We sell pool gear online, and our customers keep asking for a cleaner for small family pools, up to 5 × 10 m and 3 m deep. I want a wheeled suction cleaning robot. It hangs on the hose of the filter pump and lives off that suction alone: about 5 m³/h at up to 0.3 bar of vacuum. It has to push into a standard 38 mm hose cuff, tow 10 m of hose, and have a drive good for 10 N of pull at the tyres. I'd like at least 6 m a minute. It must find its own way round: straight runs of no more than 4 m, then a new direction, with turns that aren't all alike. Drain covers stand up to 8 mm off the floor. You drop it in, and it should sink by itself and land on its wheels. People will haul it out wet by hand, so allow 40 N on the grip. It lives in chlorinated fresh water and full sun.

Parcels and returns are what eat our margin. It ships ready assembled, apart from the hose, in a carton of 330 × 240 × 260 mm inside (width, length, height), weighs under 2.5 kg without the hose, and has to survive an 80 cm fall in that carton. If grit jams it or something wears out, the customer should get inside with a screwdriver and pliers rather than send it back.

We plan 20,000 a year, to sell at about 250 euros, so it can't cost more than 40 euros leaving the factory. The maker is a plastics moulder with hand assembly benches. Their moulds can have straight sliding cores, but no unscrewing or collapsing ones, and every minute at the bench is paid for.

---

## What the water has to do

The pump offers 5 m³/h at 0.3 bar: 1.39 l/s × 30 kPa = 42 W. I rate the rotor at 0.08 N m and 420 rpm, which is 3.5 W, or 8% of that. The rest is left for lifting dirt and for losses.

A 10 N pull on a 102.5 mm wheel radius needs 1.03 N m. The wheels must therefore turn slowly, with a large reduction between rotor and tyre. The other load cases are the 40 N lift, the fall in the carton, and grit in everything that turns.

## Layout choices

| Question | Option | At the brief's limits | Result |
|---|---|---|---|
| Wheels | Four | Two in line in 240 mm are 120 mm each at most. An 8 mm step needs friction of 0.58, and the tyres scrub sideways in a spin | No |
| | Two, 205 mm | The same step needs 0.42; it spins on the spot | Yes |
| Rotor | Fixed blades, 42 mm reach | Rear wall 10 mm further back, and as much blade area on the return side | No |
| | Folding vanes | 42 mm reach in front, 32 mm behind | Yes |
| Turning | Stop one wheel | Swings about a standing tyre and can't back out of a corner | No |
| | Reverse one wheel | Spins between the tyres | Yes |
| Gear space | Sealed | 3 m of water is 0.3 bar on every shaft seal | No |
| | Flooded | No pressure difference, no seals; grit gets in | Yes |

Two wheels leave the body free to pitch. Four rollers run in front, and two tail rollers stand 5 mm off the floor, 94 mm behind the axle. Under load the body leans back 3° on to them.

## Rotor and wheel drive

Water enters through the belly, ahead of the rotor axis, and leaves at the top. The chamber wall is 43 mm from the axis in front and 33 mm behind, so six hinged vanes open on the way up and fold on the way back.

A 12-tooth pinion drives two idlers and a 35-tooth gear. Two shafts then carry 10-tooth pinions into 120-tooth rings in the wheels. That gives 35/12 × 120/10 = 35:1:

- Speed: 420/35 = 12 rpm, or 7.7 m/min.
- Torque: 0.08 × 35 = 2.8 N m before losses, against 1.03 N m needed.

The gears have generous backlash for sand. The drive shafts are glass-filled PBT, because nylon would swell in the bearings.

## Turning without electronics

Each wheel hub has an outer ring of 120 internal teeth and an inner ring of 90 external teeth. The left shaft swings 2.2° on its inner end. This takes its pinion from one ring to the other, through 1.1 mm of neutral, and the wheel runs backward at 16 rpm.

A slide with 5.3 mm of travel carries the shaft's outer bearing. A cam holds it forward; in each of five notches, two springs push it back. The springs have a rate of 0.78 N/mm each, so together they give 27 N on the rim and 19 N in a notch. If the left shaft takes all the rated torque, its teeth push back with 37 N × tan 20° × 162/138.5 = 16 N. The margin is small: a harder jam in reverse pushes the pinion out of mesh.

Five stages of 12 to 38 teeth and a last coarse pair of 10 to 30 slow the cam to 955:1, or one turn in 2.3 minutes. A run takes 47.5 to 61.5° of cam, which is 2.3 to 3.0 m. The notches dwell for 9 to 12°, at 25° of spin per degree of cam. The roller's size and the flanks take 3.3° off that, the backlash gives up to 1.5° back, and the swing through neutral adds up to 37° of spin. So the turns range from (9 − 3.3) × 25 = 143° to (12 − 3.3 + 1.5) × 25 + 37 = 292°, over 60° short of a full one. A notch of 14.5° could reach 355°, which hardly changes the direction and joins two runs into 6 m.

## Holding suction, sinking upright

One flap 216 mm wide would lift all along over a single stone. I use four skirts in front and four behind, each on its own hinge, free to go 36° up and 20° down. They are acetal, which sinks. The side walls close the suction zone to 3 mm from the floor.

Ballast would cost parcel weight. Instead, two vents let air out of the shroud's crown, and two foam floats high inside it bring the cleaner upright.

## Materials and processes

At 20,000 a year, moulds pay for every plastic piece except the bought bearings.

| Pieces | Material | Process and what it asks |
|---|---|---|
| Chassis, turbine cover, throat, swivel ring | ABS | Moulded; one slide on each side of the chassis forms axle stub, bores and pockets |
| Shroud, handle, trims | ASA, for the sun | Moulded; walls lean for the pull |
| Most gears, cam, cam roller, slide, rotor hub, wheel hubs, hose port, retainer, clips, tail pins, skirts | Acetal | Moulded; rotor bore then drilled straight |
| Drive shafts | PBT-GF30 | Moulded, parted along the axis, a slide at each end |
| Cam pinion | PA6-GF30 | Moulded |
| Vanes, skirt brackets | PP | Moulded |
| Tyres | TPU | Moulded, stripped off the core |
| Front rollers, tail rollers | HDPE | Moulded |
| Floats | Closed-cell foam | Moulded |
| Main shaft, layshaft | Stainless 316 | Turned from 6.35 mm bar |
| Springs | Stainless 304 | Coiled |

The axle stubs are part of the chassis, so a broken stub scraps it. That is why the chassis is tough ABS. The barbs of the wheel clips and tail pins lie in the parting plane, so they need no slides.

The cost aim decides the sharing. Both wheel hubs are alike, although the right one never uses its inner ring. One bracket serves all eight skirts, and one cluster gear serves four stages.

**Bought:** six 6903 and one self-aligning 1201 plastic ball bearings with glass balls, two 5 × 50 mm steel pins, and three 4.2 × 50 mm screws. There are no cables, and the only hose is the one to the pump.

## Bench order and repair

1. Vanes go into the hub and the rotor into its chamber, then the idlers, drive gear and right shaft.
2. Reduction gears and cam lie in cradles until the thin ends of the steel shafts pick them up. A retainer snaps in behind the main shaft and idler pins.
3. The slide, with bearing, roller, springs and left shaft, goes in from the left.
4. Turbine cover and port follow, then the shroud with one screw and the handle with two.
5. Skirts, throat, tail rollers and wheels come last, with a clip on each wheel.

The steel shafts are slip fits: pressed in, they would craze the ABS. Pliers draw them out again.

## Check against the brief

- **Carton:** met; 291 wide, 209 long, 229 mm high, in 330 × 240 × 260. The larger tail rollers asked for below make it about 221 long.
- **Mass:** to be tested; about 2.1 kg estimated.
- **80 cm fall:** to be tested. The right stub is grooved to let the main shaft and an idler pin pass, so watch it first, and work out its bending at the grooves before moulds are cut.
- **10 N drive:** to be tested. The gearing gives 2.7 times the torque needed before losses, if the rotor makes its rated 0.08 N m.
- **Towing 10 m of hose:** to be tested, and the weakest point. I estimate that the tyres slip at about 2 N of hose drag, and that the hose asks 1.5 N. If the grip falls short, the chassis needs ballast, for which the parcel limit leaves about 0.4 kg.
- **6 m/min:** 7.7 if the rotor holds 420 rpm; to be tested.
- **Runs and turns:** to be tested. The cam ends each run after 3.0 m at most, and the spins of 143 to 292° all give a new direction. But at the rated torque the springs hold the reverse mesh with only 3 N to spare, and a spin cut short by slipping teeth or tyres could still join two runs. The mesh needs stiffer springs, and the cam, its gears and the slide must be worked out for them.
- **8 mm drain covers:** not met, and still to be tested. The front rollers climb 10 mm, but a cover under a side wall lifts that wheel. The side walls must end more than 8 mm off the floor, even with the body leaning back, which takes larger tail rollers, as the mounts of the present ones then hang 3 mm up. Rollers of 36 mm would give 9 mm, but have to sit about 6 mm further back, clear of the lifted rear skirts. A soft lip must reach down to where the walls end now, clear of the floor. It meets a cover end-on, with 1 mm to the skirts and 4 mm to the tyre, so how it folds away has to be worked out; its drag over a cover has to be tested together with the hose.
- **3 m depth:** to be tested. The mechanism is flooded and feels no pressure, but the foam floats must keep their volume at 0.3 bar.
- **Sinking upright:** to be tested; trapped air leaves little weight in water. Any pocket that holds it needs a vent of its own.
- **40 N lift:** met. The grip is 45 mm behind the two handle screws and the handle's front edge bears about 100 mm ahead of them, so each screw carries 29 N over 12.5 mm of thread. That is a shear of 0.2 MPa in the thread and 0.6 MPa in the handle's ledge round the screw head; ABS and ASA take over 20.
- **38 mm cuff:** met; the port tapers from 39.4 to 37.5 mm.
- **Sun and chlorine:** to be tested. The outer covers are ASA; the acetal pieces, which chlorine attacks slowly, and the 304 springs are the doubtful items, and the springs rule out salt pools. If they pit, they must change to 316 wire. The chassis, port, wheel hubs, wheel clips and tyres stand in the sun too, and need UV-stabilised grades.
- **Home repair:** to be tested. The screws, wheel clips and slip-fit shafts come apart with the two tools, but the retainer's square barbs must be squeezed under their deck, through the opening behind the right wheel, before the main shaft can be drawn. The swivel ring is welded, so port and turbine cover are replaced together.
- **40 euros:** not costed, so open. Shared parts and only three screws serve it, but the pieces, the seven ball bearings and the bench minutes must be priced before release.
- **Moulds:** drawn for straight slides, without moulded threads. The moulder has yet to say whether the tyres and the front rollers' rings strip off their cores.

The model that follows still has the low side walls, the small tail rollers and the soft steering springs, without the lip. I won't release it for moulds until that is changed.

design.py (build123d, millimetres) builds the pieces and their assembly, and ends with product, the parts list, where each made piece names the folder of its shop programs. Its other words: bodies: what moves as one, the first standing still; joins: how the copies of a body hold; joints: a tree, each at 0 in the pose drawn; stops: copies that meet at the end of a range; loops: pins that close a linkage; couples: gears, screws, belts and cables; followers: pushed along until they touch; rolls: how it runs on the floor; springs: their two ends; order: each copy with the way it comes from, and how far; show: about six seconds of the product at work; along: threaded on before the wire is fixed; yearly: how many are made in a year; spec: the ratings, loads, sizes and flows of such a product; drives: what moves each axis. Part 1 of 3:

FILE: design.py
"""Two-wheel suction pool cleaner with a folding-vane turbine and cam steering.

x runs along the wheel axis toward the left wheel, the front is -y. Chassis, shroud, handle, turbine cover, throat and
retainer have their origin in the middle of the wheel axis; heights called w are measured from that axis.
"""
import functools
import math

from build123d import *
from build123d.topology import SkipClean


WALL = 2.5
DRAFT = 0.6
LEAN = math.tan(math.radians(DRAFT))
PLAY = 0.3  # running play on a diameter, and end play
GRIP = 0.08  # interference of a press fit between plastics
SLIP = 0.1  # play of a steel shaft in its seat: pressed in, it would craze the ABS
BARB = 0.7
LATCH = 0.2  # a barb passes its edge by this much
LAND = 6.5  # length of a seat that is moulded without draft

# Wheels
WHEEL_R = 102.5
AXLE_Z = WHEEL_R
HUB_X, HUB_W, RIM_R = 114.5, 24, 80
TYRE_X, TYRE_W, BAND_R = 116.5, 24.5, 89.5
FINS, FIN_ROOT, FIN_TIP = 80, 4, 2.8
RIBS, RIB_W, RIB_H, RIB_FROM, TYRE_BEAD = 40, 3, 5.5, 5, 0.9  # ribs on the rim that key the tyre
SPOKES, LEFT_WHEEL_TURN, RIGHT_WHEEL_TURN = 5, 100, 245
TRIM_R, TRIM_H, TRIM_TIP_H, TRIM_SLOPE, TRIM_WALL = 77.5, 7, 3, 30, 1.8
TRIM_LAND = 0.5  # comes off the feather edge at the spokes' tips
SPOKE = [(27.5, -18.3), (62, -12.3), (75.2, -19.5), (76.8, 11.7)]  # crotch, kink, flared corner, plain corner
DISH_R, CAP_R, CAP_SEAT = 22, 18.5, 3.8
PEG_D, PEG_R = 3.5, 42
STUB_BORE, STUB_FROM, STUB_PLAY, STUB_GUSSETS, CLIP_LEG, STEM_T = 8.4, 116, 0.04, 6, 11, 3.8
STUB_TO = HUB_X + HUB_W + PLAY

# Ball bearings that run in water, with acetal rings and glass balls
BEARING_BORE, BEARING_D, BEARING_W, INNER_RING_D = 17, 30, 7, 21.2  # 6903
SWING_BORE, SWING_D, SWING_W, SWING_RACE_R = 12, 32, 10, 13.5  # 1201, self-aligning
SEAT_GRIP, RACE_PLAY = 0.05, 0.1

# Gears: 20 degrees; 35 to 1 from the turbine to the wheels, 955 to 1 to the cam
PRESSURE = math.radians(20)
PINION_Z, IDLER_Z, DRIVE_Z, REDUCTION_Z = 12, 28, 35, 38  # module 1
COARSE, COARSE_Z, OUTER_Z, INNER_Z, CAM_GEAR_Z = 1.25, 10, 120, 90, 30  # module and teeth of the last stages, at the wheels and the cam
SHIFT, COARSE_SHIFT, EASE = 0.25, 0.35, 0.09  # profile shifts of the pinions; half of the backlash comes off each flank
COARSE_FORM = dict(module=COARSE, shift=COARSE_SHIFT, ease=0.03, root=1.4)
BALL_Z, BALL_FORM = 10, dict(shift=0.2, tip=0.65, root=1.1)  # the left shaft's stub teeth, which pass through its bearing
OUTER_DEPTH, INNER_DEPTH = 1.1, 1.0  # the rings' addenda, in modules: between their tips the pinion has 1.1 mm of neutral
DRIVE_Y = -COARSE * (OUTER_Z - COARSE_Z) / 2
STEER = COARSE * ((OUTER_Z - INNER_Z) / 2 - COARSE_Z)  # the pinion's way from the outer ring to the inner one
IDLER_2_Y = DRIVE_Y + (DRIVE_Z + IDLER_Z) / 2
IDLER_1_Y = IDLER_2_Y + IDLER_Z
MAIN_Y = IDLER_1_Y + (IDLER_Z + PINION_Z) / 2 + SHIFT
LAY_Y = MAIN_Y - (REDUCTION_Z + PINION_Z) / 2
TRAIN_X, TRAIN_W = -41, 12
STACK_X, STACK_STEP, REDUCTION_W, LIGHT_STAGES = 28.6, 6, 4, 4
CLUSTER_L = 2 * STACK_STEP - PLAY
CAM_PINION_X, CAM_GEAR_X, CAM_GEAR_W, CAM_SPLINE = STACK_X + LIGHT_STAGES * STACK_STEP, 60, 12, 7.7
CAM_PINION_W, CAM_PINION_L = STACK_STEP - PLAY, CAM_GEAR_X + CAM_GEAR_W + PLAY - CAM_PINION_X
STACK_TURNS = [180 / REDUCTION_Z]  # each gear is clocked to the pinion before it
for _ in range(LIGHT_STAGES):
    STACK_TURNS.append((180 - STACK_TURNS[-1] * PINION_Z) / REDUCTION_Z)
CAM_TURN = (180 - STACK_TURNS[-1] * COARSE_Z) / CAM_GEAR_Z
SHAFT_D, PIN_D, SHAFT_END_D, SHAFT_CHAMFER, SHAFT_RUN = 6.35, 5, 4, 0.5, 0.2
SHAFT_BORE, BALL_BORE, PINION_FROM, PINION_TO = 6, 4.2, 113.5, 130.5
SPLINE_X, BALL_X, BALL_L = -46, -43, 7  # inner ends of the right and the left drive shaft
PIVOT_X = BALL_X + BALL_L / 2  # where the left one swings

# Steering
CAM_R, CAM_X, CAM_W, CAM_HUB_D = 40, 92.5, 7, 18.2
# Degrees at the bottom of each notch. The roller's size and the flanks take 3.3 off the reverse mesh, and the backlash, by which the
# cam runs ahead at each step, gives up to 1.5 back. At 14.5 a spin could reach a full turn, and join two runs.
CAM_DWELLS = [9, 11.25, 9.75, 12, 10.5]
CAM_FALL, CAM_RISE, CAM_BULGE, CAM_LEAD = 2, 12, 0.5, 6.5  # the roller drops off a step, and climbs out on a long, convex flank
FOLLOWER_D, FOLLOWER_PIN, FOLLOWER_X, FOLLOWER_W = 11, 5, 93.7, 5.8
FOLLOWER_Y = MAIN_Y - CAM_R - FOLLOWER_D / 2
SLIDE_R, SLIDE_X, SLIDE_W, SLIDE_WEB = 18.3, 92.3, 16.6, 100
HOOK_T, HOOK_W = 1.5, 5.6
NOSE_RIB_T, NOSE_RIB_H = 1.8, 5.5  # the rib that carries the roller's pin back to the ring
SWING_X = SLIDE_X + HOOK_T + LATCH
LEAN_X = SWING_X + SWING_W / 2
SLIDE_TRAVEL = round(STEER * (LEAN_X - PIVOT_X) / ((HUB_X + PINION_TO) / 2 - PIVOT_X), 1)
# Together the springs give 27 N on the cam's rim, and 19 N in a notch, against 16 N from the teeth at the rated torque.
SPRING_D, SPRING_WIRE, SPRING_COILS, SPRING_FREE, SPRING_L = 8.5, 0.8, 10, 30, 12.5
EAR_Y, EAR_W, SPRING_W, SPRING_PEG, BLADE_T = -40.75, 26.8, 20, 5, 3
SPRING_SEAT_Y = EAR_Y - SPRING_L
CAGE_Y = SPRING_SEAT_Y - SLIDE_TRAVEL - 0.2  # the front of the slide's windows, which hold the springs until it is in its pocket

# Turbine
VANES, VANE_L, VANE_T, VANE_CHORD, VANE_ARCH = 6, 49.4, 2.5, 26, 8.3
SOCKET_R, BEAD_D, TIP_D, VANE_SWING = 15.5, 7.6, 3.7, 59  # stem and beads at the thick end
VANE_R = VANE_CHORD ** 2 / (8 * VANE_ARCH) + VANE_ARCH / 2
CHAMBER_X, CHAMBER_FRONT, CHAMBER_REAR = 25.5, -32, 44
CHAMBER_OUT = CHAMBER_X + WALL
ROTOR_NECK_D, ROTOR_BORE, REBATE = 15.7, 6.5, 3
ROTOR_TO, THRUST = STACK_X + STACK_STEP - PLAY, 0.6  # its left end, where a thrust ring stands above the teeth
VANE_ROOT = 90 - 2 * math.degrees(math.atan(2 * VANE_ARCH / VANE_CHORD))  # the folded vane's stem, from the radius

# Chassis
HALF_W, SIDE_X = 112, 109
GRILLE_R, GRILLE_SLOTS, GRILLE_PITCH, GRILLE_SLOT = 24, 39, 5.5, 3
SHELF_Y, SHELF_W, FLOOR_W = -60, -25.5, -44  # the front shelf's edge, its upper face and that of the well
BELLY_W = FLOOR_W - WALL
FRONT_RIM = (-95.3, -90.2)
SKID_FROM, SKID_W = (-54.2, -77.4), -99.5  # the side walls close the suction zone to 3 mm from the floor
# The wheels' torque and the hose pitch the body back. After 3 degrees it runs on two tail rollers
TAIL_Y, TAIL_W, TAIL_D, TAIL_L = 94, -85.5, 24, 12
TAIL_HORN_R, TAIL_BOSS_X, TAIL_SHANK, TAIL_LEG = 9, 115.5, 10.2, 7.5
BAY_X, BAY_Y, REAR_RIM_Y, PEAK_W = 82, 90, 60.1, 13
CROSS_RIB_Y, CROSS_RIB_T, CROSS_RIB_H, PIER_HALF = -54, 2.2, 21, 5.4
BARREL_X, HOOD_X, HUMP_X = -62.5, 89.5, -42  # inner ends of the housings
LAY_RIB_X, LAY_RIB_T = CAM_PINION_X + CAM_PINION_L + PLAY, 3
CRADLE_GAP, RAIL_FROM, RAIL_TO, SADDLE_X = 0.7, 5, 8, 86
KEEL_Y, KEEL_END_Y, KEEL_W, KEEL_END_W = 16, 21.5, -54, -89
INLET_X, INLET_FRONT, INLET_REAR = 21, -19, 8
RETAINER_L, FORK_L, FORK_W, TROUGH_FROM = 18, 8, 5.2, -103
SCREW_D, SCREW_L, SCREW_BITE, BOSS_D, PILOT_D = 4.2, 50, 12.5, 9, 3.5  # ISO 7049 ST4.2

# Shafts and their seats
SHAFT_FROM, SLEEVE_TO, MAIN_TO, PIN_L, LAY_FROM = -78.3, -70, 115, 50, CHAMBER_X + 0.2
MAIN_L, MAIN_SHOULDER = round(MAIN_TO - SHAFT_FROM, 1), round(MAIN_TO - SIDE_X - 0.1, 1)
LAY_L, LAY_SHOULDER = round(CAM_X - 0.5 - LAY_FROM, 1), round(CHAMBER_OUT - LAY_FROM, 1)
SLEEVES = [(MAIN_Y, SHAFT_D), (IDLER_1_Y, PIN_D), (IDLER_2_Y, PIN_D)]
SLEEVE_WALL, SLEEVE_DECK, DECK_UNDER = 2, -5.5, -9
HUMP_FRONT, HUMP_REAR = IDLER_1_Y - PIN_D / 2 - SLEEVE_WALL - 0.5, MAIN_Y + SHAFT_D / 2 + SLEEVE_WALL + 0.5
RETAINER_X, FORK_Y = SHAFT_FROM - 0.2 - RETAINER_L / 2, (MAIN_Y + IDLER_1_Y) / 2 - 0.3
RIGHT_BEARINGS = (BARREL_X - WALL - BEARING_W, -SIDE_X)
RIGHT_COLLARS = (RIGHT_BEARINGS[1] + BEARING_W, RIGHT_BEARINGS[0])
COLLAR_D, COLLAR_T, RIGHT_TUBE_D = 20.5, 2, 13
LEFT_COLLAR, LEFT_COLLAR_D, LEFT_NOSE_X = SWING_X + SWING_W, 16.4, HUB_X + HUB_W - WALL - 0.7
LATTICE_FROM, LATTICE_PITCH, LATTICE_CELLS = -11, 15.5, 6
CAM_FROM = CAM_GEAR_X + (CAM_GEAR_W + WALL) / 2

# Shroud: radii about the wheel axis, every 15 degrees from the rear to the front, at five places across
SHROUD_RADII = {
    0: [86, 86, 86, 85, 85, 87, 92, 98, 100, 97.5, 94.5, 94, 94.5],
    28: [86, 86, 86, 85, 85, 86.5, 91, 96, 97.5, 96, 94.5, 94, 94.5],
    56: [87, 87, 86.5, 85, 83.5, 83.5, 87, 89.5, 91.5, 93, 94, 94.2, 94.7],
    84: [90, 90, 89.5, 88, 86, 84.5, 84.5, 86.5, 89.5, 92.5, 94, 94.8, 95],
    113: [93, 93, 93, 93, 93, 93, 93.3, 94, 95.3, 96.3, 96.5, 96.5, 96.5],
}
LIP_Y, LIP_FOOT, LIP_H = -98, 1.5, 4.8
SEAM = [(0, -81.5), (36, -80.5), (59, -68), (114, -63.5)]  # plan of the stepped line
SEAM_W, SEAM_DEPTH = 1.1, 0.8
RECESS = [(49.7, -2), (49, 22), (46, 45), (36, 65), (18, 80), (-16, 95)]  # the hollow back between the end bands
TOWER_FOOT_Y, TOWER_LEAN, TOWER_BLEND = 51.5, 0.065, 9
DECK_W = 72.5
VENT_X, VENT_Y, VENT_W, VENT_WIDE, VENT_L, VENT_DRAFT = 55.5, -8, 85, 6, 8, 4  # the roof of each air vent
# Two floats high in the shroud right the cleaner and trim it level
FLOAT_X, FLOAT_Y, FLOAT_W, FLOAT_WIDE, FLOAT_L, FLOAT_H, FLOAT_SLOPE = 74, -12, 42.5, 66, 88, 26.5, 6
POST_D, POST_YS, FLOAT_GRIP = 8, (-35, 0), 0.6

# Handle: plan of its crest, side views of its crest and lower edge
CREST_PLAN = [(0, -62), (21, -60.3), (38, -54.3), (48.5, -42), (53.3, -21), (54.3, 0), (52.5, 24), (48.8, 47), (44.3, 66), (37, 77.5),
              (20, 82.3), (0, 83.5)]
EDGE_FRONT = [(-80, 70.8), (-55, 78.8), (-35, 85.8), (-10, 93.8), (9, 99)]
EDGE_REAR = [(25.5, 81.3), (46, 88.6), (69, 98), (105, 115)]
CREST_W, CREST_RISE, CREST_SAG, CREST_HALF = 101.3, 0.31, 2.6, 2.2
HANDLE_WALL, DISH_W, DISH_RISE, STEP_Y, LEDGE_W, LEDGE_Y = 2, 82, 0.09, 30, 76.5, 45
PORT_Y, PORT_TOP, PORT_D, PORT_ROOT_D, PORT_HOLE_D = -11, 109, 37.5, 39.6, 54  # friction taper for a 38 mm pool hose cuff
NECK_TOP, FLANGE_D, BRIM_D = 64, 42.4, 62
NECK_D = PORT_ROOT_D + PLAY + 2 * WALL
SCREW_SEATS = [(0, -49, DECK_W), (34.5, 38.5, LEDGE_W), (-34.5, 38.5, LEDGE_W)]

# Skirts
SKIRTS, SKIRT_PITCH, SKIRT_W = 4, 54.2, 53.6
HINGE_Y, HINGE_Z, HINGE_D, KNUCKLE_R, KNUCKLE_W = 30, 20, 4.4, 3.95, 28
# Lifted, the toes clear 18 mm; the rollers climb a square step of 10. Dropped, they follow the floor 11 mm down
SKIRT_LIFT, SKIRT_DROP = 36, 20
SKIRT_GATE, SEAL_R = (-7, -8.1), 3.1
TAB_Y, TAB_T, TAB_FROM, TAB_TO = 25, 3.2, 4, 21  # the brackets' tabs in the belly
ROLLER_D, ROLLER_RING_W, ROLLER_AXLE_D, ROLLER_Y = 27.5, 15.5, 10, -63.5
RING_WALL, RING_BEAD, DISC_FROM, DISC_TO, DISC_FLAT = 2, 0.4, 1.5, 4, 9  # the rings are hollow cups on a spool
ROLLER_GAP = SKIRT_W - 2 * ROLLER_RING_W
ROLLER_AT = (ROLLER_Y + HINGE_Y, ROLLER_D / 2 - HINGE_Z)
SKIRT_XS = [(k - (SKIRTS - 1) / 2) * SKIRT_PITCH for k in range(SKIRTS)]


def polar(r, degrees, about=(0, 0)):
    return about[0] + r * math.cos(math.radians(degrees)), about[1] + r * math.sin(math.radians(degrees))


def via(point):
    """In an outline: the middle of an arc between its neighbours."""
    return ("via", *point)


def outline(points, plane=Plane.XY):
    """A face through corners (u, v), rounded corners (u, v, radius), arcs via() and lists of spline points."""
    edges, rounds, last, middle = [], [], None, None
    at = lambda p: Vector(p[0], p[1])
    for p in [*points, points[0][0] if isinstance(points[0], list) else points[0][:2]]:
        if p[0] == "via":
            middle = at(p[1:])
            continue
        here = at(p[0] if isinstance(p, list) else p)
        if last is not None and (here - last).length > 1e-6:
            edges.append(Edge.make_line(last, here) if middle is None else Edge.make_three_point_arc(last, middle, here))
        if isinstance(p, list):
            edges.append(Edge.make_spline([at(q) for q in p]))
            here = at(p[-1])
        elif len(p) == 3:
            rounds.append((here, p[2]))
        last, middle = here, None
    face = Face(Wire(edges))
    for corner, radius in rounds:
        face = face.fillet_2d(radius, [face.vertices().sort_by_distance(corner)[0]])
    return plane * (face if face.normal_at().Z > 0 else -face)


def oblong(u0, u1, v0, v1, plane=Plane.XY, r=0):
    return outline([(u, v, r) if r else (u, v) for u, v in ((u0, v0), (u1, v0), (u1, v1), (u0, v1))], plane)


def disc(d, at=(0, 0), plane=Plane.XY):
    return plane * Pos(*at) * Face(Wire.make_circle(d / 2))


def level(w):
    return Plane.XY.offset(w)


def side(x):
    return Plane.YZ.offset(x)


def drafted(face, depth, draft=DRAFT):
    """An extrusion that narrows away from its face (widens, if the draft is negative); a negative depth goes backward."""
    face = face if depth > 0 else -face
    way = face.normal_at() * abs(depth)
    return Solid.extrude_taper(face, way, draft) if draft else Solid.extrude(face, way)


def across(points, x0, x1, lean=0.0, w=0):
    """A side view extruded from x0 to x1; with lean, its ends close in upward by that slope from the height w."""
    solid = drafted(outline(points, side(x0 - 5 * bool(lean))), x1 - x0 + 10 * bool(lean), 0)
    for x, way in ((x0, 1), (x1, -1)) * bool(lean):
        solid = solid.split(Plane((x, 0, w), z_dir=(way, 0, -lean)), Keep.TOP)
    return solid


def half_section(points):
    """An outline in (r, z), to be revolved about z."""
    return outline(points, Plane.XZ)


def turned(points):
    return Solid.revolve(half_section(points), 360, Axis.Z)


def running_bore(d, z0, z1, land=LAND):
    """A bore on two core pins that meet in its middle: a land on each, drafted beyond, with a lead-in."""
    middle, half = (z0 + z1) / 2, (z1 - z0) / 2 - 0.4
    wall = [(d / 2, min(land, half))] + [(d / 2 + LEAN * (half - land), half)] * (half > land)
    wall.append((wall[-1][0] + 0.5, half + 0.5))
    return turned([(0, z0 - 0.1), *((r, middle - z) for r, z in wall[::-1]), *((r, middle + z) for r, z in wall), (0, z1 + 0.1)])


def both_sides(shape):
    return [shape, shape.mirror(Plane.YZ)]


def round_z(shape, count, start=0):
    return [Rot(0, 0, start + 360 * k / count) * shape for k in range(count)]


def inset(corners, by):
    """An anticlockwise polygon with every side moved inward."""
    corners, out = [Vector(*p) for p in corners], []
    for k, corner in enumerate(corners):
        before, after = (corner - corners[k - 1]).normalized(), (corners[(k + 1) % len(corners)] - corner).normalized()
        p = corner + Vector(-before.Y - after.Y, before.X + after.X) * (by / (1 + before.dot(after)))
        out.append((p.X, p.Y))
    return out


def teeth(count, z, module=1.0, shift=0.0, ease=EASE, less=0.0, tip=1.0, root=1.35):
    """Involute teeth with round roots at height z, the first on +x. shift, tip and root are in modules. ease thins each flank;
    less comes off all round, for draft. From 80 teeth on, a flank is straight within 0.04."""
    curved = count < 80
    base, off = module * count / 2 * math.cos(PRESSURE), less * curved
    top, bottom = module * (count / 2 + tip + shift) - off, module * (count / 2 - root + shift) - off
    foot = bottom + module / 4 * curved
    start = base if foot + off < base - module / 4 else foot
    involute = lambda a: math.tan(a) - a
    half = lambda r: math.degrees((math.pi / 2 + 2 * shift * math.tan(PRESSURE)) / count + involute(PRESSURE)
                                  - involute(math.acos(min(base / r, 1))) - (ease + off) / base)
    middle = (start + top) / 2
    flank = [foot] * (start > foot) + [start] + [middle] * curved + [top]
    points = []
    for k in range(count):
        for way in (-1, 1):
            for r in flank[::-way]:
                point = polar(r, 360 * k / count + way * half(r))
                points.append(via(point) if r == middle else point)
        points += [via(polar(bottom, 360 * (k + 0.5) / count))] * curved
    return outline(points if curved else inset(points, less), level(z))


def toothed(count, z0, z1, less=0.0, lean=LEAN, **form):
    """Teeth from z0 to z1, drafted toward z1."""
    ends = teeth(count, z0, less=less, **form), teeth(count, z1, less=less + lean * abs(z1 - z0), **form)
    return Solid.make_loft([f.outer_wire() for f in ends], ruled=True)


def pinion(count, z0, z1, less=0.0, **form):
    """Teeth from their root z0 to their chamfered free end z1."""
    way, top = math.copysign(1, z1 - z0), teeth(count, 0, **form).bounding_box().max.X
    return (toothed(count, z0, z1, less, **form)
            & turned([(0, z0 - way), (top + 1, z0 - way), (top + 1, z1 - 2.1 * way), (top - 2.1, z1 + way), (0, z1 + way)])).solid()


def cored(inner_d, outer_d, z0, z1):
    """A ring-shaped pocket from the face at z0 to the web at z1."""
    taper = abs(z1 - z0) * 0.03
    return turned([(inner_d / 2, z0), (inner_d / 2 + taper, z1), (outer_d / 2 - taper, z1), (outer_d / 2, z0)])


def barbed_stem(reach, leg, ramp):
    """A flat stem below z = 0, round at its edges. Its forked end catches behind a bore of the stub's size.
    The barbs' backs are square, or slope by ramp, so that a firm pull draws it."""
    r, barb = STUB_BORE / 2 - 0.1, STUB_BORE / 2 + BARB
    gap, crotch = r - 2, leg - reach
    with BuildPart() as stem:
        revolve(half_section([(0, -reach - 4), (r - 0.7, -reach - 4), (barb, -reach - 0.8), (barb, -reach - ramp), (r, -reach),
                              (r, 0.5), (0, 0.5)]))
        fork = [(-gap, -reach - 5), (gap, -reach - 5), (gap, crotch - gap), via((0, crotch)), (-gap, crotch - gap)]
        extrude(outline(fork, Plane.XZ), barb, both=True, mode=Mode.SUBTRACT)
        Box(3 * barb, STEM_T, 3 * reach, mode=Mode.INTERSECT)
    return stem.part


# ---------------------------------------------------------------- bought bearings; the balls count with the rings

def make_bearing_inner_ring():
    with BuildPart() as ring:
        extrude(disc(INNER_RING_D) - disc(BEARING_BORE), BEARING_W)
        chamfer(ring.edges().filter_by(GeomType.CIRCLE).group_by(SortBy.RADIUS)[0], 0.3)
    return ring.part


def make_bearing_outer_ring():
    with BuildPart() as ring:
        extrude(disc(BEARING_D) - disc(INNER_RING_D + RACE_PLAY), BEARING_W)
        chamfer(ring.edges().filter_by(GeomType.CIRCLE).group_by(SortBy.RADIUS)[-1], 0.3)
    return ring.part


def race(r, half):
    """The self-aligning bearing's spherical race, about z = 0."""
    rim = math.sqrt(r ** 2 - half ** 2)
    return [(rim, -half), via((r, 0)), (rim, half)]


def make_swing_inner_ring():
    bore, face, half = SWING_BORE / 2, LEFT_COLLAR_D / 2 + 0.8, SWING_W / 2
    with BuildPart() as ring:
        revolve(half_section([(bore, 0.3 - half), (bore + 0.3, -half), (face, -half), (face, 1 - half),
                              *race(SWING_RACE_R - RACE_PLAY / 2, half - 1), (face, half - 1), (face, half), (bore + 0.3, half),
                              (bore, half - 0.3)]))
    return ring.part


def make_swing_outer_ring():
    r, half = SWING_D / 2, SWING_W / 2
    with BuildPart() as ring:
        revolve(half_section([*race(SWING_RACE_R, half), (r - 0.3, half), (r, half - 0.3), (r, 0.3 - half), (r - 0.3, -half)]))
    return ring.part


# ---------------------------------------------------------------- wheels

def make_tyre():
    """Along z from its inner side. Grooves take the ribs of the rim; a lip closes them outside, and beads snap behind every second rib."""
    rib_from, rib_to = HUB_X + RIB_FROM - TYRE_X, HUB_X + HUB_W - TYRE_X
    fin = outline([(BAND_R - 1, -FIN_ROOT / 2), (WHEEL_R - FIN_TIP / 2, -FIN_TIP / 2), via((WHEEL_R, 0)),
                   (WHEEL_R - FIN_TIP / 2, FIN_TIP / 2), (BAND_R - 1, FIN_ROOT / 2)])
    fin_side = outline([(BAND_R - 2, 0), (BAND_R, 0), (WHEEL_R + 0.2, 0.8, 1.5), (WHEEL_R + 0.2, TYRE_W - 0.8, 1.5), (BAND_R, TYRE_W),
                        (BAND_R - 2, TYRE_W)], Plane.XZ.offset(-FIN_ROOT))
    bore, top = RIM_R + 2.4, RIM_R + RIB_H
    groove = lambda bead: drafted(outline([(RIM_R, -1), (top - bead + 0.1, -1), *[(top - bead, rib_from), (top, rib_from)] * bool(bead),
                                           (top, rib_to), (RIM_R, rib_to)], Plane.XZ.offset(-RIB_W / 2)), RIB_W, 0)
    with BuildPart() as one_fin:
        add(drafted(level(TYRE_W / 2) * fin, TYRE_W / 2))
        mirror(about=level(TYRE_W / 2))
        extrude(fin_side, 2 * FIN_ROOT, mode=Mode.INTERSECT)
    with BuildPart() as tyre:
        revolve(half_section([(bore + 0.25, 0), (BAND_R - 0.2, 0), (BAND_R, TYRE_W / 2), (BAND_R - 0.2, TYRE_W), (RIM_R + 1.5, TYRE_W),
                              (RIM_R, rib_to), (bore, rib_to)]))
        add(round_z(one_fin.part, FINS))
        add(round_z(groove(TYRE_BEAD), RIBS // 2) + round_z(groove(0), RIBS // 2, 360 / RIBS), mode=Mode.SUBTRACT)
    return tyre.part


def make_wheel_hub():
    """Along z from its open side: a disc with the ribbed rim, both gear rings and the boss for two 6903 bearings."""
    web, mesh = HUB_W - WALL, (PINION_TO - HUB_X) / 2
    boss_from, seat, hollow = STUB_FROM - HUB_X, (BEARING_D - SEAT_GRIP) / 2, COARSE * (INNER_Z - 7.6) / 2
    gap_at = Rot(0, 0, 180 - LEFT_WHEEL_TURN)
    with BuildPart() as hub, SkipClean():
        extrude(disc(2 * RIM_R, plane=level(HUB_W)), -HUB_W, taper=DRAFT)
        add(round_z(drafted(oblong(RIM_R - 1, RIM_R + RIB_H, -RIB_W / 2, RIB_W / 2, level(HUB_W)), RIB_FROM - HUB_W), RIBS))
        add(gap_at * toothed(OUTER_Z, -1, web, -LEAN * (mesh + 1), module=COARSE, shift=COARSE_SHIFT, ease=-0.15, tip=1.25,
                             root=OUTER_DEPTH), mode=Mode.SUBTRACT)
        with BuildPart():
            add(gap_at * Rot(0, 0, 180 / INNER_Z) * toothed(INNER_Z, web + 1, 0, -LEAN * (web + 1 - mesh), module=COARSE,
                                                            shift=-COARSE_SHIFT, ease=0.15, tip=INNER_DEPTH, root=1.45))
            add(drafted(disc(2 * hollow), web + 1)
                - round_z(drafted(oblong(seat + 1, hollow + 1, -0.9, 0.9, level(web + 1)), -7), SPOKES, 180 / SPOKES)
                - drafted(disc(BEARING_D + 2 * WALL, plane=level(web + 1)), boss_from - web - 1), mode=Mode.SUBTRACT)
        bore = turned([(0, 0), (seat + 0.6, boss_from - 0.1), (seat, boss_from + 0.5), (seat, boss_from + BEARING_W),
                       (seat - 0.9, boss_from + BEARING_W), (seat - 1, HUB_W - BEARING_W), (seat, HUB_W - BEARING_W),
                       (seat, HUB_W - 0.5), (seat + 0.6, HUB_W + 0.1), (0, HUB_W + 1)])
        add([bore, *round_z(drafted(disc(PEG_D, (PEG_R, 0), level(web - 1)), WALL + 2, 0), SPOKES)], mode=Mode.SUBTRACT)
    return hub.part


def star(by, z):
    """The trim's outline at height z, inset from its foot."""
    corners = inset([polar(math.hypot(*p), math.degrees(math.atan2(p[1], p[0])) + 360 * k / SPOKES)
                     for k in range(SPOKES) for p in SPOKE], by)
    points = []
    for k in range(SPOKES):
        crotch, kink, flared, plain = corners[4 * k:4 * k + 4]
        points += [(*crotch, 9 + by), (*kink, 2 + by), (*flared, 1.6), via(polar(TRIM_R - by, 360 * k / SPOKES - 3)), (*plain, 1.6)]
    return outline(points, level(z))


def trim_body(wall):
    slope = math.tan(math.radians(TRIM_SLOPE))
    body = Solid.make_loft([star(wall + slope * z, z).outer_wire() for z in (-0.5 * bool(wall), TRIM_H + 0.5)], ruled=True)
    top, tip = TRIM_H - wall, TRIM_TIP_H - wall
    dish = [(0, CAP_SEAT - wall), (CAP_R + PLAY + wall, CAP_SEAT - wall), (CAP_R + 0.5 + wall, top - 1.2), (DISH_R + wall, top)]
    return (body & turned([(0, -1), *dish, via((52, top - 1.4)), (TRIM_R - TRIM_LAND - 0.1, tip + 0.1),
                           (TRIM_R - TRIM_LAND + 0.03, -1)])).solid()


def make_wheel_trim():
    """The five-spoke cover of the wheel's face, hollow behind, with a peg under each spoke."""
    with BuildPart() as trim:
        add(trim_body(0))
        add(trim_body(TRIM_WALL), mode=Mode.SUBTRACT)
        peg = turned([(0, -WALL - 0.5), (PEG_D / 2 - 0.5, -WALL - 0.5), ((PEG_D + GRIP) / 2, -WALL), ((PEG_D + GRIP) / 2, 0),
                      (PEG_D / 2 + 0.3, 0), (PEG_D / 2 + 0.4, TRIM_H - 1.8), (0, TRIM_H - 1.8)])
        add(round_z(Pos(PEG_R, 0) * peg, SPOKES))
        Cylinder(INNER_RING_D / 2 + 0.4, 2 * TRIM_H, mode=Mode.SUBTRACT)
    return trim.part


def make_wheel_clip():
    """z = 0 lies on the end of the stub. The flat neck keeps the outer bearing's inner ring on; the stem catches behind the side wall."""
    neck, under = INNER_RING_D / 2 - 0.4, HUB_X + HUB_W + CAP_SEAT + PLAY - STUB_TO
    with BuildPart() as clip:
        revolve(half_section([(0, under - 0.2), (CAP_R, under + 0.4), (CAP_R, under + 1.5, 0.5), via((CAP_R / 2, under + 2.1)),
                              (0, under + 2.35)]))
        extrude(oblong(-neck, neck, 0, under + 0.6, Plane.XZ), STEM_T / 2, both=True)
        add(barbed_stem(STUB_TO - SIDE_X - 0.1, CLIP_LEG, 0.45))
    return clip.part


# ---------------------------------------------------------------- handle and shroud

def loop(drop, grow_x, grow_y, rear=None, flat=True):
    """The handle's plan, lowered by drop from its sloping plane (or from the crest itself), and grown sideways and lengthways.
    rear: both growths at the far end."""
    front, back, wide = CREST_PLAN[0][1], CREST_PLAN[-1][1], max(x for x, _ in CREST_PLAN)
    points = []
    for x, y in CREST_PLAN[::-1] + [(-x, y) for x, y in CREST_PLAN[1:-1]]:
        t = (y - front) / (back - front)
        gx, gy = (g if rear is None else g + (rear - g) * t for g in (grow_x, grow_y))
        crown = 0 if flat else CREST_SAG * (1 - (2 * t - 1) ** 2) - 1
        y += gy * (2 * t - 1)
        points.append((x * (1 + gx / wide), y, CREST_W + CREST_RISE * y + crown - drop))
    return Wire([Edge.make_spline(points, periodic=True, parameters=list(range(len(points) + 1)))])


def outer_loop(drop, wall=0.0, flat=True):
    """On the outside of the handle, which runs on down as the shroud's tower."""
    return loop(drop, CREST_HALF - wall + 0.1 * drop, CREST_HALF - 1.03 * wall + 0.2 * drop, flat=flat)


def inner_loop(drop, wall=0.0, flat=True):
    """On the inside of the handle: shallow in front, steep at the grip."""
    return loop(drop, 1.1 * wall - CREST_HALF - 0.62 * drop, 1.15 * wall - CREST_HALF - 0.7 * drop, wall - CREST_HALF - 0.1 * drop, flat)


def handle_band():
    """The loop of the handle before its lower edge is cut: two leaning walls under a rounded crest."""
    outer, inner = (functools.partial(f, flat=False) for f in (outer_loop, inner_loop))
    crest = [outer(1.5), outer(0.5, 0.45), loop(0, 0, 0, flat=False), inner(0.5, 0.45), inner(1.5)]
    walls = [crest[-1], inner(45), inner(45, HANDLE_WALL), inner(2.6, HANDLE_WALL), outer(2.6, HANDLE_WALL),
             outer(34, HANDLE_WALL), outer(34), crest[0]]
    faces = [*Shell.make_loft(crest).faces(), *(Face.make_surface_from_curves(a.edge(), b.edge()) for a, b in zip(walls, walls[1:]))]
    return Solid(Shell(faces)).fix()


def over_edge(drop=0.0, half=80):
    """All above the handle's lower edge."""
    front, rear = ([(y, w - drop) for y, w in edge] for edge in (EDGE_FRONT, EDGE_REAR))
    return across([(-130, front[0][1]), front, rear, (130, rear[-1][1]), (130, 170), (-130, 170)], -half, half)


def over_floor(drop, rear):
    """All above the handle's floor and the ledge for its screws, as far back as rear."""
    floor = lambda y: DISH_W + DISH_RISE * (y - PORT_Y) - drop
    return across([(-80, floor(-80)), (STEP_Y - drop, floor(STEP_Y - drop)), (STEP_Y + 1.5 - drop, LEDGE_W - drop), (rear, LEDGE_W - drop),
                   (rear + 4.5, 150), (-80, 150)], -80, 80)


def between_walls():
    """All within the groove that parts the handle's two walls."""
    return Solid.make_loft([loop(d, -0.6, -0.6) for d in (-8, 60)], ruled=True)


def make_handle():
    collar_to = NECK_TOP + 6
    with BuildPart() as handle, SkipClean():
        add(handle_band())
        add(over_edge() + (over_floor(HANDLE_WALL, LEDGE_Y) & between_walls()), mode=Mode.INTERSECT)
        add((between_walls() - over_floor(HANDLE_WALL + 0.1, LEDGE_Y))
            & across([(10, 70), (STEP_Y, 70), (STEP_Y, 90), (10, 90)], -80, 80), mode=Mode.SUBTRACT)
        with BuildPart():
            add(over_floor(HANDLE_WALL - 0.2, LEDGE_Y - 0.2) - over_floor(0, LEDGE_Y + 1))
            add(Solid.make_loft([inner_loop(d, HANDLE_WALL / 2, flat=True) for d in (0, 46)], ruled=True), mode=Mode.INTERSECT)
            rim = Pos(0, PORT_Y, DISH_W) * Rot(math.degrees(math.atan(DISH_RISE)), 0, 0)
            add(rim * turned([(0, -1), (PORT_HOLE_D / 2 + 6, -1), (PORT_HOLE_D / 2 + 2, 1.2, 1.5), (0, 1.2)]))
            add(drafted(disc(PORT_HOLE_D + 2 * HANDLE_WALL, (0, PORT_Y), level(DISH_W + 5)),
                        collar_to - DISH_W - 5).split(Plane(rim), Keep.BOTTOM))
            extrude(disc(PORT_HOLE_D + 0.2, (0, PORT_Y), level(DISH_W + 8)), collar_to - DISH_W - 9, taper=DRAFT, mode=Mode.SUBTRACT)
            with BuildSketch(level(LEDGE_W - 4)):
                with Locations(*[seat[:2] for seat in SCREW_SEATS[1:]]):
                    Circle(SCREW_D / 2 + 0.4)
                with Locations((0, STEP_Y - 4.5)):
                    SlotOverall(7, 2.6)
            extrude(amount=12, mode=Mode.SUBTRACT)
    return handle.part


def barrel(wall):
    """The shroud's barrel: it flares to the wheels and rises to the handle. With a wall, the room in it."""
    wires = []
    for x in sorted({way * x for x in SHROUD_RADII for way in (-1, 1)}):
        arch = [Vector(x, *polar(r - wall, 15 * k)) for k, r in enumerate(SHROUD_RADII[abs(x)])]
        for end in (0, -1):
            arch[end] -= Vector(0, 0, 1 + wall)
        wires.append(Wire([Edge.make_spline(arch, [Vector(0, -0.01, 1), Vector(0, -0.01, -1)]), Edge.make_line(arch[-1], arch[0])]))
    return (Solid.make_loft(wires)
            & across([(-110, -0.3 * wall), (110, -0.3 * wall), (110, 120), (-110, 120)], wall - HALF_W, HALF_W - wall, LEAN)).solid()


def blended_barrel(wall):
    """The barrel with the blend that rises from it to the tower, on a stump that lies inside the tower."""
    stump = Solid.make_loft([outer_loop(d, 0.15 + 2.6 * wall) for d in (-6, 60)], ruled=True)
    body = (barrel(wall) + stump).solid()
    crease = body.edges().sort_by_distance((0, CREST_PLAN[0][1] - 5, DECK_W))[0]
    return body.fillet(TOWER_BLEND + wall, [crease])


def basin(wall):
    """The hollow in the tower that takes the handle's dish. It is wider at the rear, where the tower is low."""
    hollow = lambda grow: Solid.make_loft([loop(d, wall + grow - 0.015 * d, wall + grow - 0.015 * d) for d in (-25, 65)], ruled=True)
    behind = lambda y: across([(y, DECK_W - wall), (150, DECK_W - wall), (150, 170), (y - 2, 170)], -100, 100)
    return [(hollow(-0.2) & behind(-150)).solid(), (hollow(3.2) & behind(EDGE_REAR[0][0] - 2 - wall)).solid()]


@functools.cache
def shroud_body(wall):
    """The outside of the shroud, or with a wall the room in it."""
    foot = -0.3 * wall
    back = [(y - wall * (1 if k < 3 else 0.7), w - wall * 0.7 * (k > 2)) for k, (y, w) in enumerate(RECESS)]
    recess = across([back, (back[-1][0], 120), (120, 120), (120, -2)], -BAY_X - wall, BAY_X + wall, -2 * LEAN)
    top = DECK_W - wall + 0.2 if wall else 130
    tower = Solid.make_loft([outer_loop(d, wall) for d in (-6, 125)],
                            ruled=True) & across([(-30, foot), (TOWER_FOOT_Y - wall, foot), (TOWER_FOOT_Y - wall - TOWER_LEAN * top, top),
                                                  (-90, top), (-90, 45), (-30, 45)], -90, 90)
    box = across([(30, foot), (TOWER_FOOT_Y + 7 - wall, foot), (TOWER_FOOT_Y + 5.5 - wall, 46 - wall, 9 - wall), (30, 47 - wall)],
                 wall - CHAMBER_OUT - 3, CHAMBER_OUT + 3 - wall, 2 * LEAN)
    return ((blended_barrel(wall) - recess) + tower + box - (basin(wall) if wall else [over_edge(0.15), *basin(0)])).solid()


def shroud_windows(x0):
    """The step over the grille, and in each side wall the arch and the notch for the drive shaft."""
    arch = across([(-37, -3), (52, -3), (49, 58, 24), (-34, 58, 24)], x0, HALF_W + 2)
    notch = lambda r, way: [(DRIVE_Y - r - 0.5, -3), (DRIVE_Y + way + r + 0.5, -3), (DRIVE_Y + way + r, r, r - 0.5),
                            (DRIVE_Y - r, r, r - 0.5)]
    return [across([(-100, -3), (-89, -3), (-89.3, LIP_FOOT), (-100, LIP_FOOT)], -HALF_W - 2, HALF_W + 2), *both_sides(arch),
            across(notch(LEFT_COLLAR_D / 2 + 1, STEER), x0, HALF_W + 2), across(notch(INNER_RING_D / 2 + 0.9, 0), -HALF_W - 2, -x0)]


def air_vents():
    """Under the handle, a slot in each side of the basin lets the air out of the barrel's crown, so that the cleaner sinks."""
    roof = oblong(VENT_X - VENT_WIDE / 2, VENT_X + VENT_WIDE / 2, VENT_Y - VENT_L / 2, VENT_Y + VENT_L / 2, level(VENT_W))
    return both_sides(drafted(roof, -VENT_W - 1, -VENT_DRAFT))


def float_posts():
    """Hollow posts for the left float, with the fins against which it rises."""
    posts = []
    for y in POST_YS:
        foot, top = level(FLOAT_W + 3), level(FLOAT_W + FLOAT_H)
        post = (drafted(disc(POST_D, (FLOAT_X, y), foot), 50, -DRAFT)
                + drafted(oblong(FLOAT_X - 9, FLOAT_X + 9, y - 0.6, y + 0.6, top), 26, -DRAFT))
        posts.append((post - drafted(disc(POST_D - WALL, (FLOAT_X, y), foot), 50)).solid())
    return posts


def make_float():
    """Closed-cell foam, about the middle of its underside."""
    taper = FLOAT_H * math.tan(math.radians(2))
    with BuildPart() as block:
        loft([oblong(dx - FLOAT_WIDE / 2, FLOAT_WIDE / 2 - dx, dy - FLOAT_L / 2, FLOAT_L / 2 - dy, level(z), 6)
              for dx, dy, z in ((0, 0, 0), (taper, FLOAT_SLOPE, FLOAT_H))])
        fillet(block.edges().group_by(Axis.Z)[-1], 3)
        extrude([disc(POST_D - FLOAT_GRIP + 0.6, (0, y - FLOAT_Y), level(FLOAT_H)) for y in POST_YS], -FLOAT_H, taper=1, mode=Mode.SUBTRACT)
    return block.part


def make_shroud():
    line = [(-x, y) for x, y in SEAM[:0:-1]] + SEAM[1:]
    seam = [(x, y + way * SEAM_W / 2, 12 + way * bend * SEAM_W / 2) if bend else (x, y + way * SEAM_W / 2)
            for way in (-1, 1) for (x, y), bend in list(zip(line, (0, 1, -1, -1, 1, 0)))[::-way]]
    under_skin = barrel(SEAM_DEPTH)
    with BuildPart() as shroud, SkipClean():
        add(shroud_body(0))
        add(drafted(outline(seam, level(30)), 60, 0) - under_skin, mode=Mode.SUBTRACT)
        add(across([(LIP_Y, 0.5), (-93.4, 0.5), (-93.4, LIP_H + 0.8), (LIP_Y + 0.1, LIP_H, 1.4)], 0.1 - HALF_W, HALF_W - 0.1, LEAN))
        add(shroud_body(WALL), mode=Mode.SUBTRACT)
        add(shroud_windows(SIDE_X - 2) + air_vents(), mode=Mode.SUBTRACT)
        add([half for post in float_posts() for half in both_sides((post & under_skin).solid())])
        for x, y, seat in SCREW_SEATS:
            top, foot = (DECK_W if seat == DECK_W else seat - HANDLE_WALL), seat - SCREW_L + SCREW_BITE
            extrude(disc(BOSS_D + 1, (x, y), level(DECK_W - 1)), foot - DECK_W + 1, taper=DRAFT)
            if top > DECK_W:
                extrude(disc(BOSS_D + 1, (x, y), level(DECK_W - 1)), top - DECK_W + 1, taper=DRAFT)
            extrude(disc(SCREW_D + 1.5, (x, y), level(top)), foot - top, taper=DRAFT, mode=Mode.SUBTRACT)
        extrude(disc(PORT_HOLE_D + 2 * HANDLE_WALL + PLAY, (0, PORT_Y), level(DECK_W + 1)), -WALL - 2, mode=Mode.SUBTRACT)
    return shroud.part


# ---------------------------------------------------------------- chassis

def tub(wall, top=0):
    """Side view of the chassis, this far inside its skin: grille, front shelf, and the well for turbine and gears."""
    r, shelf, floor = GRILLE_R - 1.2 * wall, SHELF_W - WALL + wall, BELLY_W + wall
    step, front, rear = SHELF_Y - WALL + wall, CHAMBER_FRONT - WALL + wall, CHAMBER_REAR + WALL - wall
    above = [(rear, top), (DRIVE_Y - r, top)] * bool(top)
    return [(DRIVE_Y - r, 0), via(polar(r, 225, (DRIVE_Y, 0))), (DRIVE_Y, -r), (step - 0.2, -r), (step, shelf), (front + 0.3, shelf),
            (front + 0.5, floor), (rear - 0.5, floor), (rear, 0), *above]


def bay(wall, top=0):
    """Side view of the bays that reach back under the shroud's end bands; the left one holds the cam."""
    rear, floor = BAY_Y + WALL - wall, BELLY_W + wall
    return [(35, top), (35, floor), (43 - 0.3 * wall, floor), via((75 - 0.7 * wall, -33 + 0.7 * wall)),
            (rear - 0.2, -6 + 0.2 * wall), (rear, top)]


def keel(wall):
    """The left half of the V-shaped suction tunnel's roof; with a wall, the hollow in it, which opens to the side."""
    x0, x1 = CHAMBER_OUT + wall, HALF_W - 1 + 2 * wall
    top = [(x1, BELLY_W + 0.4), (x0, BELLY_W - 0.6)] if wall else [(x1, BELLY_W + 1), (x0 - 0.2, BELLY_W + 1)]
    front = outline([(x0, KEEL_W + wall), (80, KEEL_END_W + 8 + 1.1 * wall), via((96, KEEL_END_W + 2.3 + wall)),
                     (x1, KEEL_END_W + 0.6 * wall), *top], Plane.XZ.offset(-30))
    spread = (KEEL_END_Y - KEEL_Y) / (HALF_W - CHAMBER_OUT)
    plan = outline([(20, wall - KEEL_Y), (120, wall - KEEL_Y - 100 * spread), (120, KEEL_Y + 100 * spread - wall),
                    (20, KEEL_Y - wall)], level(FLOOR_W))
    return (drafted(front, 60, 0) & drafted(plan, -55, 1)).solid()


def slide_pocket():
    """Side view of the steering slide's pocket: round the bearing in front, wider behind, where two blades are the springs' seats."""
    r, wide, centre = SLIDE_R + PLAY / 2, EAR_W + PLAY / 2, DRIVE_Y - 0.02
    front, rear = CAGE_Y - WALL - 0.4, EAR_Y + WALL + SLIDE_TRAVEL
    half = [(centre, r), (SPRING_SEAT_Y, r), (SPRING_SEAT_Y, r + BLADE_T), (front, r + BLADE_T), (front, wide), (rear, wide)]
    return [*half, *((y, -w) for y, w in half[::-1]), via((centre - r, 0))]


def slide_room():
    """The pocket with the way for the roller, the ramp that leads the springs on to their seats, and the oblong hole
    in which the left shaft swings."""
    x, hole, blade_top = HOOD_X + WALL, SWING_BORE / 2 + 1.5, SLIDE_R + PLAY + BLADE_T
    ramp = outline([(SIDE_X - 3.5, SPRING_SEAT_Y + 0.3), (HALF_W + 1, SPRING_SEAT_Y + 0.5), (HALF_W + 1, SPRING_SEAT_Y - 3.5)],
                   level(-blade_top))
    return [drafted(outline(slide_pocket(), side(x)), HALF_W + 1 - x, -DRAFT), drafted(ramp, 2 * blade_top, 0),
            drafted(oblong(EAR_Y, FOLLOWER_Y + SLIDE_TRAVEL + FOLLOWER_D / 2 + 0.5, -8, 8, side(x)), HALF_W + 1 - x, -DRAFT),
            drafted(oblong(DRIVE_Y - hole, DRIVE_Y + SLIDE_TRAVEL + hole, -hole, hole, side(HOOD_X - 1), hole - 0.1), WALL + 2, 0)]


def hump_room():
    """The hollow under the sleeves of the main shaft and the first idler; it opens to the right, and dips under the stub."""
    front, rear, floor = HUMP_FRONT + 1.8, HUMP_REAR - 1.8, FLOOR_W + 0.1
    top, dip = SLEEVE_DECK - SLEEVE_WALL + 0.35, DECK_UNDER + LEAN * (STUB_FROM + 1 + RETAINER_X)
    section = [(front, floor, 2), (rear, floor, 2), (rear, top, 2), (6.5, top), (4.5, dip), (-4.5, dip), (-6.5, top), (front, top, 2)]
    return drafted(outline(section, side(-STUB_FROM - 1)), STUB_FROM + 1 + HUMP_X - WALL)


def right_bores():
    """The barrel, whose six straight ribs grip the two 6903 bearings, and the holes for the shafts, all cored from the right.
    The main shaft and the first idler's pin go in along grooves of the stub."""
    r, seat = (BEARING_D - SEAT_GRIP) / 2, BARREL_X - WALL
    rib = outline([polar(r, -8), via((r, 0)), polar(r, 8), polar(r + 1, 12), polar(r + 1, -12)], level(seat + 1))
    barrel_bore = turned([(0, BARREL_X + 1), (r - 1.8, BARREL_X + 1), (r - 1.7, seat), (r + 0.1, seat), (r + 0.7, -HALF_W - 1),
                          (0, -HALF_W - 1)])
    lead_in = turned([(0, 1 - SIDE_X), (r - 0.2, 1 - SIDE_X), (r + 1.2, -SIDE_X - 1), (0, -SIDE_X - 1)])
    barrel_bore = side(0) * Pos(DRIVE_Y, 0) * (barrel_bore - round_z(drafted(rib, -SIDE_X - seat - 1, 0) - lead_in, 6)).solid()
    pins = []
    for y, d in SLEEVES:
        r = (d + SLIP) / 2
        pins += [side(0) * Pos(y, 0) * turned([(0, HUMP_X + 0.5), (r, HUMP_X + 0.5), (r, SLEEVE_TO + 1), (r + 0.2, SLEEVE_TO + 0.5),
                                               (r + 0.85, -STUB_TO - 0.2), (0, -STUB_TO - 0.2)])]
    return [barrel_bore, *pins, *(bore.mirror(Plane.YZ) for bore in axle_bores())]


def left_bores():
    """Holes for the main shaft's end and the layshaft, cored from the left."""
    r = (SHAFT_D + SLIP) / 2
    return [drafted(disc(SHAFT_END_D + SLIP, (MAIN_Y, 0), side(SIDE_X - 1)), STUB_FROM - SIDE_X + 2, 0), *axle_bores(),
            side(0) * Pos(LAY_Y, 0) * turned([(0, LAY_RIB_X - 1), (r, LAY_RIB_X - 1), (r, LAY_RIB_X + LAY_RIB_T + 0.2),
                                              (r + 0.5, STUB_FROM + 1), (0, STUB_FROM + 1)])]


def axle_bores():
    """The bore of the left stub, and the flat hole that keys the tail pin."""
    r, inside = STUB_BORE / 2, side(SIDE_X - 1)
    wide, high = (STEM_T + SLIP) / 2, (TAIL_SHANK + SLIP) / 2
    return [side(0) * turned([(0, SIDE_X - 1), (r, SIDE_X - 1), (r + 0.3, STUB_TO - 0.6), (r + 0.8, STUB_TO + 0.1), (0, STUB_TO + 0.1)]),
            drafted(oblong(TAIL_Y - wide, TAIL_Y + wide, TAIL_W - high, TAIL_W + high, inside), TAIL_BOSS_X - SIDE_X + 2, -DRAFT)]

def stub():
    """The left wheel's axle: a straight tube, polished in the mould, on which the two 6903 bearings slide. Gussets at its root are
    their shoulder, and three of them run on down the side wall. Far behind it stands the tail pin's boss."""
    r, foot = (BEARING_BORE - STUB_PLAY) / 2, HALF_W - 1
    tube = turned([(0, foot), (r + 1.6, foot), (r, STUB_FROM - 1), (r, STUB_TO - 0.9), (r - 0.8, STUB_TO), (0, STUB_TO)])
    shoulder = turned([(0, foot), (r + 4.9, foot), (INNER_RING_D / 2 - 0.2, STUB_FROM), (0, STUB_FROM)])
    gussets = round_z((shoulder & drafted(oblong(r - 2, r + 6, -1.3, 1.3, level(foot)), STUB_TO - foot)).solid(), STUB_GUSSETS, 30)
    gussets += [Rot(0, 0, angle) * drafted(oblong(r - 1, 43, -1, 1, level(foot)), 4, 1) for angle in (210, 270, 330)]
    return [(side(0) * (tube + gussets)).solid(), drafted(disc(TAIL_SHANK + 5.5, (TAIL_Y, TAIL_W), side(foot)), TAIL_BOSS_X - foot, 1)]


def chamber_notches(way):
    """Where the rotor's necks and the end of the layshaft pass the joint of chamber and cover; way is the side to which they open."""
    arch = lambda y, r: [(y - r, 0), via((y, -way * r)), (y + r, 0), (y + r + 0.2, way * (REBATE + 1)), (y - r - 0.2, way * (REBATE + 1))]
    right = ROTOR_NECK_D / 2 + 0.35
    return [across(arch(MAIN_Y, right), -CHAMBER_OUT - 0.5, 1 - CHAMBER_X),
            across(arch(MAIN_Y, right - LEAN * VANE_L), CHAMBER_X - 1, CHAMBER_OUT + 0.5),
            across(arch(LAY_Y, (SHAFT_END_D + SLIP) / 2), CHAMBER_X - 1, CHAMBER_OUT + 0.5)]


def chamber_plan(grow, w):
    return oblong(-CHAMBER_X - grow, CHAMBER_X + grow, CHAMBER_FRONT - grow, CHAMBER_REAR + grow, level(w))


def grille_slots(rear=None):
    """They reach further back under the barrel, which they core out."""
    xs = [(k - (GRILLE_SLOTS - 1) / 2) * GRILLE_PITCH for k in range(GRILLE_SLOTS)]
    return [drafted(oblong(x - GRILLE_SLOT / 2, x + GRILLE_SLOT / 2, DRIVE_Y - GRILLE_R - 2,
                           rear or DRIVE_Y + (13.5 if x < BARREL_X else 5), level(-WALL)), -28, -DRAFT) for x in xs]


def tail_edge():
    """Side view of the side wall's rear edge, from the end of the tail horn up to the rim."""
    horn, rear = (lambda angle: polar(TAIL_HORN_R, angle, (TAIL_Y, TAIL_W))), BAY_Y + WALL
    return [horn(0), via(horn(28)), horn(55), (72, -59, 12), via((86, -32)), (rear + 0.2, -6), (rear + 0.3, 0)]


def side_wall():
    """Side view: round the grille, down to the skid, back to the tail horn, up behind the bay, and a peak that carries the stub."""
    grille = lambda angle: polar(GRILLE_R + 0.2, angle, (DRIVE_Y, 0))
    horn = lambda angle: polar(TAIL_HORN_R, angle, (TAIL_Y, TAIL_W))
    return [grille(180), via(grille(205)), grille(230), via((-61.6, -43)), SKID_FROM, via((-28, SKID_W + 5)), (0, SKID_W),
            horn(-87), via(horn(-45)), *tail_edge(), (40, 0), (16, PEAK_W, 8), (-19, PEAK_W, 6), (-22.5, 0)]


def hood():
    """The housing of the steering slide."""
    r, top, well = DRIVE_Y - FRONT_RIM[1] + 0.2, EAR_W + WALL + PLAY / 2, CHAMBER_FRONT - 1
    step, rear = CAGE_Y - 2 * WALL - 0.4, EAR_Y + 2 * WALL + SLIDE_TRAVEL - 0.3
    housing = [(DRIVE_Y, r), via((DRIVE_Y - r, 0)), (DRIVE_Y, -r), (step, -r), (step + 0.2, -top), (well, -top), (well, FLOOR_W - 1),
               (rear + 0.6, FLOOR_W - 1), (rear - 0.2, top, 3), (step + 0.1, top, 3), (step - 0.1, r)]
    return across(housing, HOOD_X + 0.05, SIDE_X, LEAN)


def cradles():
    """Two rails under each row of reduction gears, and a saddle under the cam's hub. They carry the gears just below their places
    until the thin ends of the shafts pick them up."""
    floor, gear_r, hub_r = FLOOR_W - 1, REDUCTION_Z / 2 + 1 - SHIFT + CRADLE_GAP, CAM_HUB_D / 2 + CRADLE_GAP
    under = lambda y, u, r: (y + u, -math.sqrt(r ** 2 - u ** 2))
    rails = [across([(y + way * (RAIL_FROM - 0.25), floor), (y + way * (RAIL_TO + 0.25), floor), under(y, way * RAIL_TO, gear_r),
                     under(y, way * RAIL_FROM, gear_r)], CHAMBER_OUT - 1, end + 1, LEAN)
             for y, end in ((LAY_Y, LAY_RIB_X), (MAIN_Y, SADDLE_X)) for way in (-1, 1)]
    saddle = [(MAIN_Y - RAIL_TO, floor), (MAIN_Y + RAIL_TO, floor), under(MAIN_Y, RAIL_FROM, hub_r), via((MAIN_Y, -hub_r)),
              under(MAIN_Y, -RAIL_FROM, hub_r)]
    return [*rails, across(saddle, SADDLE_X, SADDLE_X + 2, LEAN)]


def chassis_ribs():
    """The cross rib, the rib that stops the second idler, and the layshaft's rib with its gusset."""
    shelf, floor, front = SHELF_W - 1, FLOOR_W - 1, CHAMBER_FRONT - WALL
    idler_stop = [(CROSS_RIB_Y + 1, shelf), (front, shelf), (front - 0.1, -0.5), (front - 0.3, 4), (IDLER_2_Y - 4, 4),
                  (CROSS_RIB_Y + 1.5, -6)]
    lay_rib = [(LAY_Y - 8.5, floor), (LAY_Y + 8.5, floor), (LAY_Y + 6.5, 0), via((LAY_Y, 6.3)), (LAY_Y - 6.5, 0)]
    gusset = [(LAY_Y - 1.3, floor), (LAY_Y + 1.3, floor), (LAY_Y + 0.8, -7), (LAY_Y - 0.8, -7)]
    return [drafted(oblong(-CHAMBER_OUT, HOOD_X + 1, CROSS_RIB_Y, CROSS_RIB_Y + CROSS_RIB_T, level(shelf)), CROSS_RIB_H),
            across(idler_stop, -CHAMBER_OUT + 0.1, -CHAMBER_X - 0.3, LEAN),
            across(lay_rib, LAY_RIB_X, LAY_RIB_X + LAY_RIB_T, LEAN),
            across(gusset, LAY_RIB_X + 1, LAY_RIB_X + 8, 0.05, -7).split(side(LAY_RIB_X + 1))]
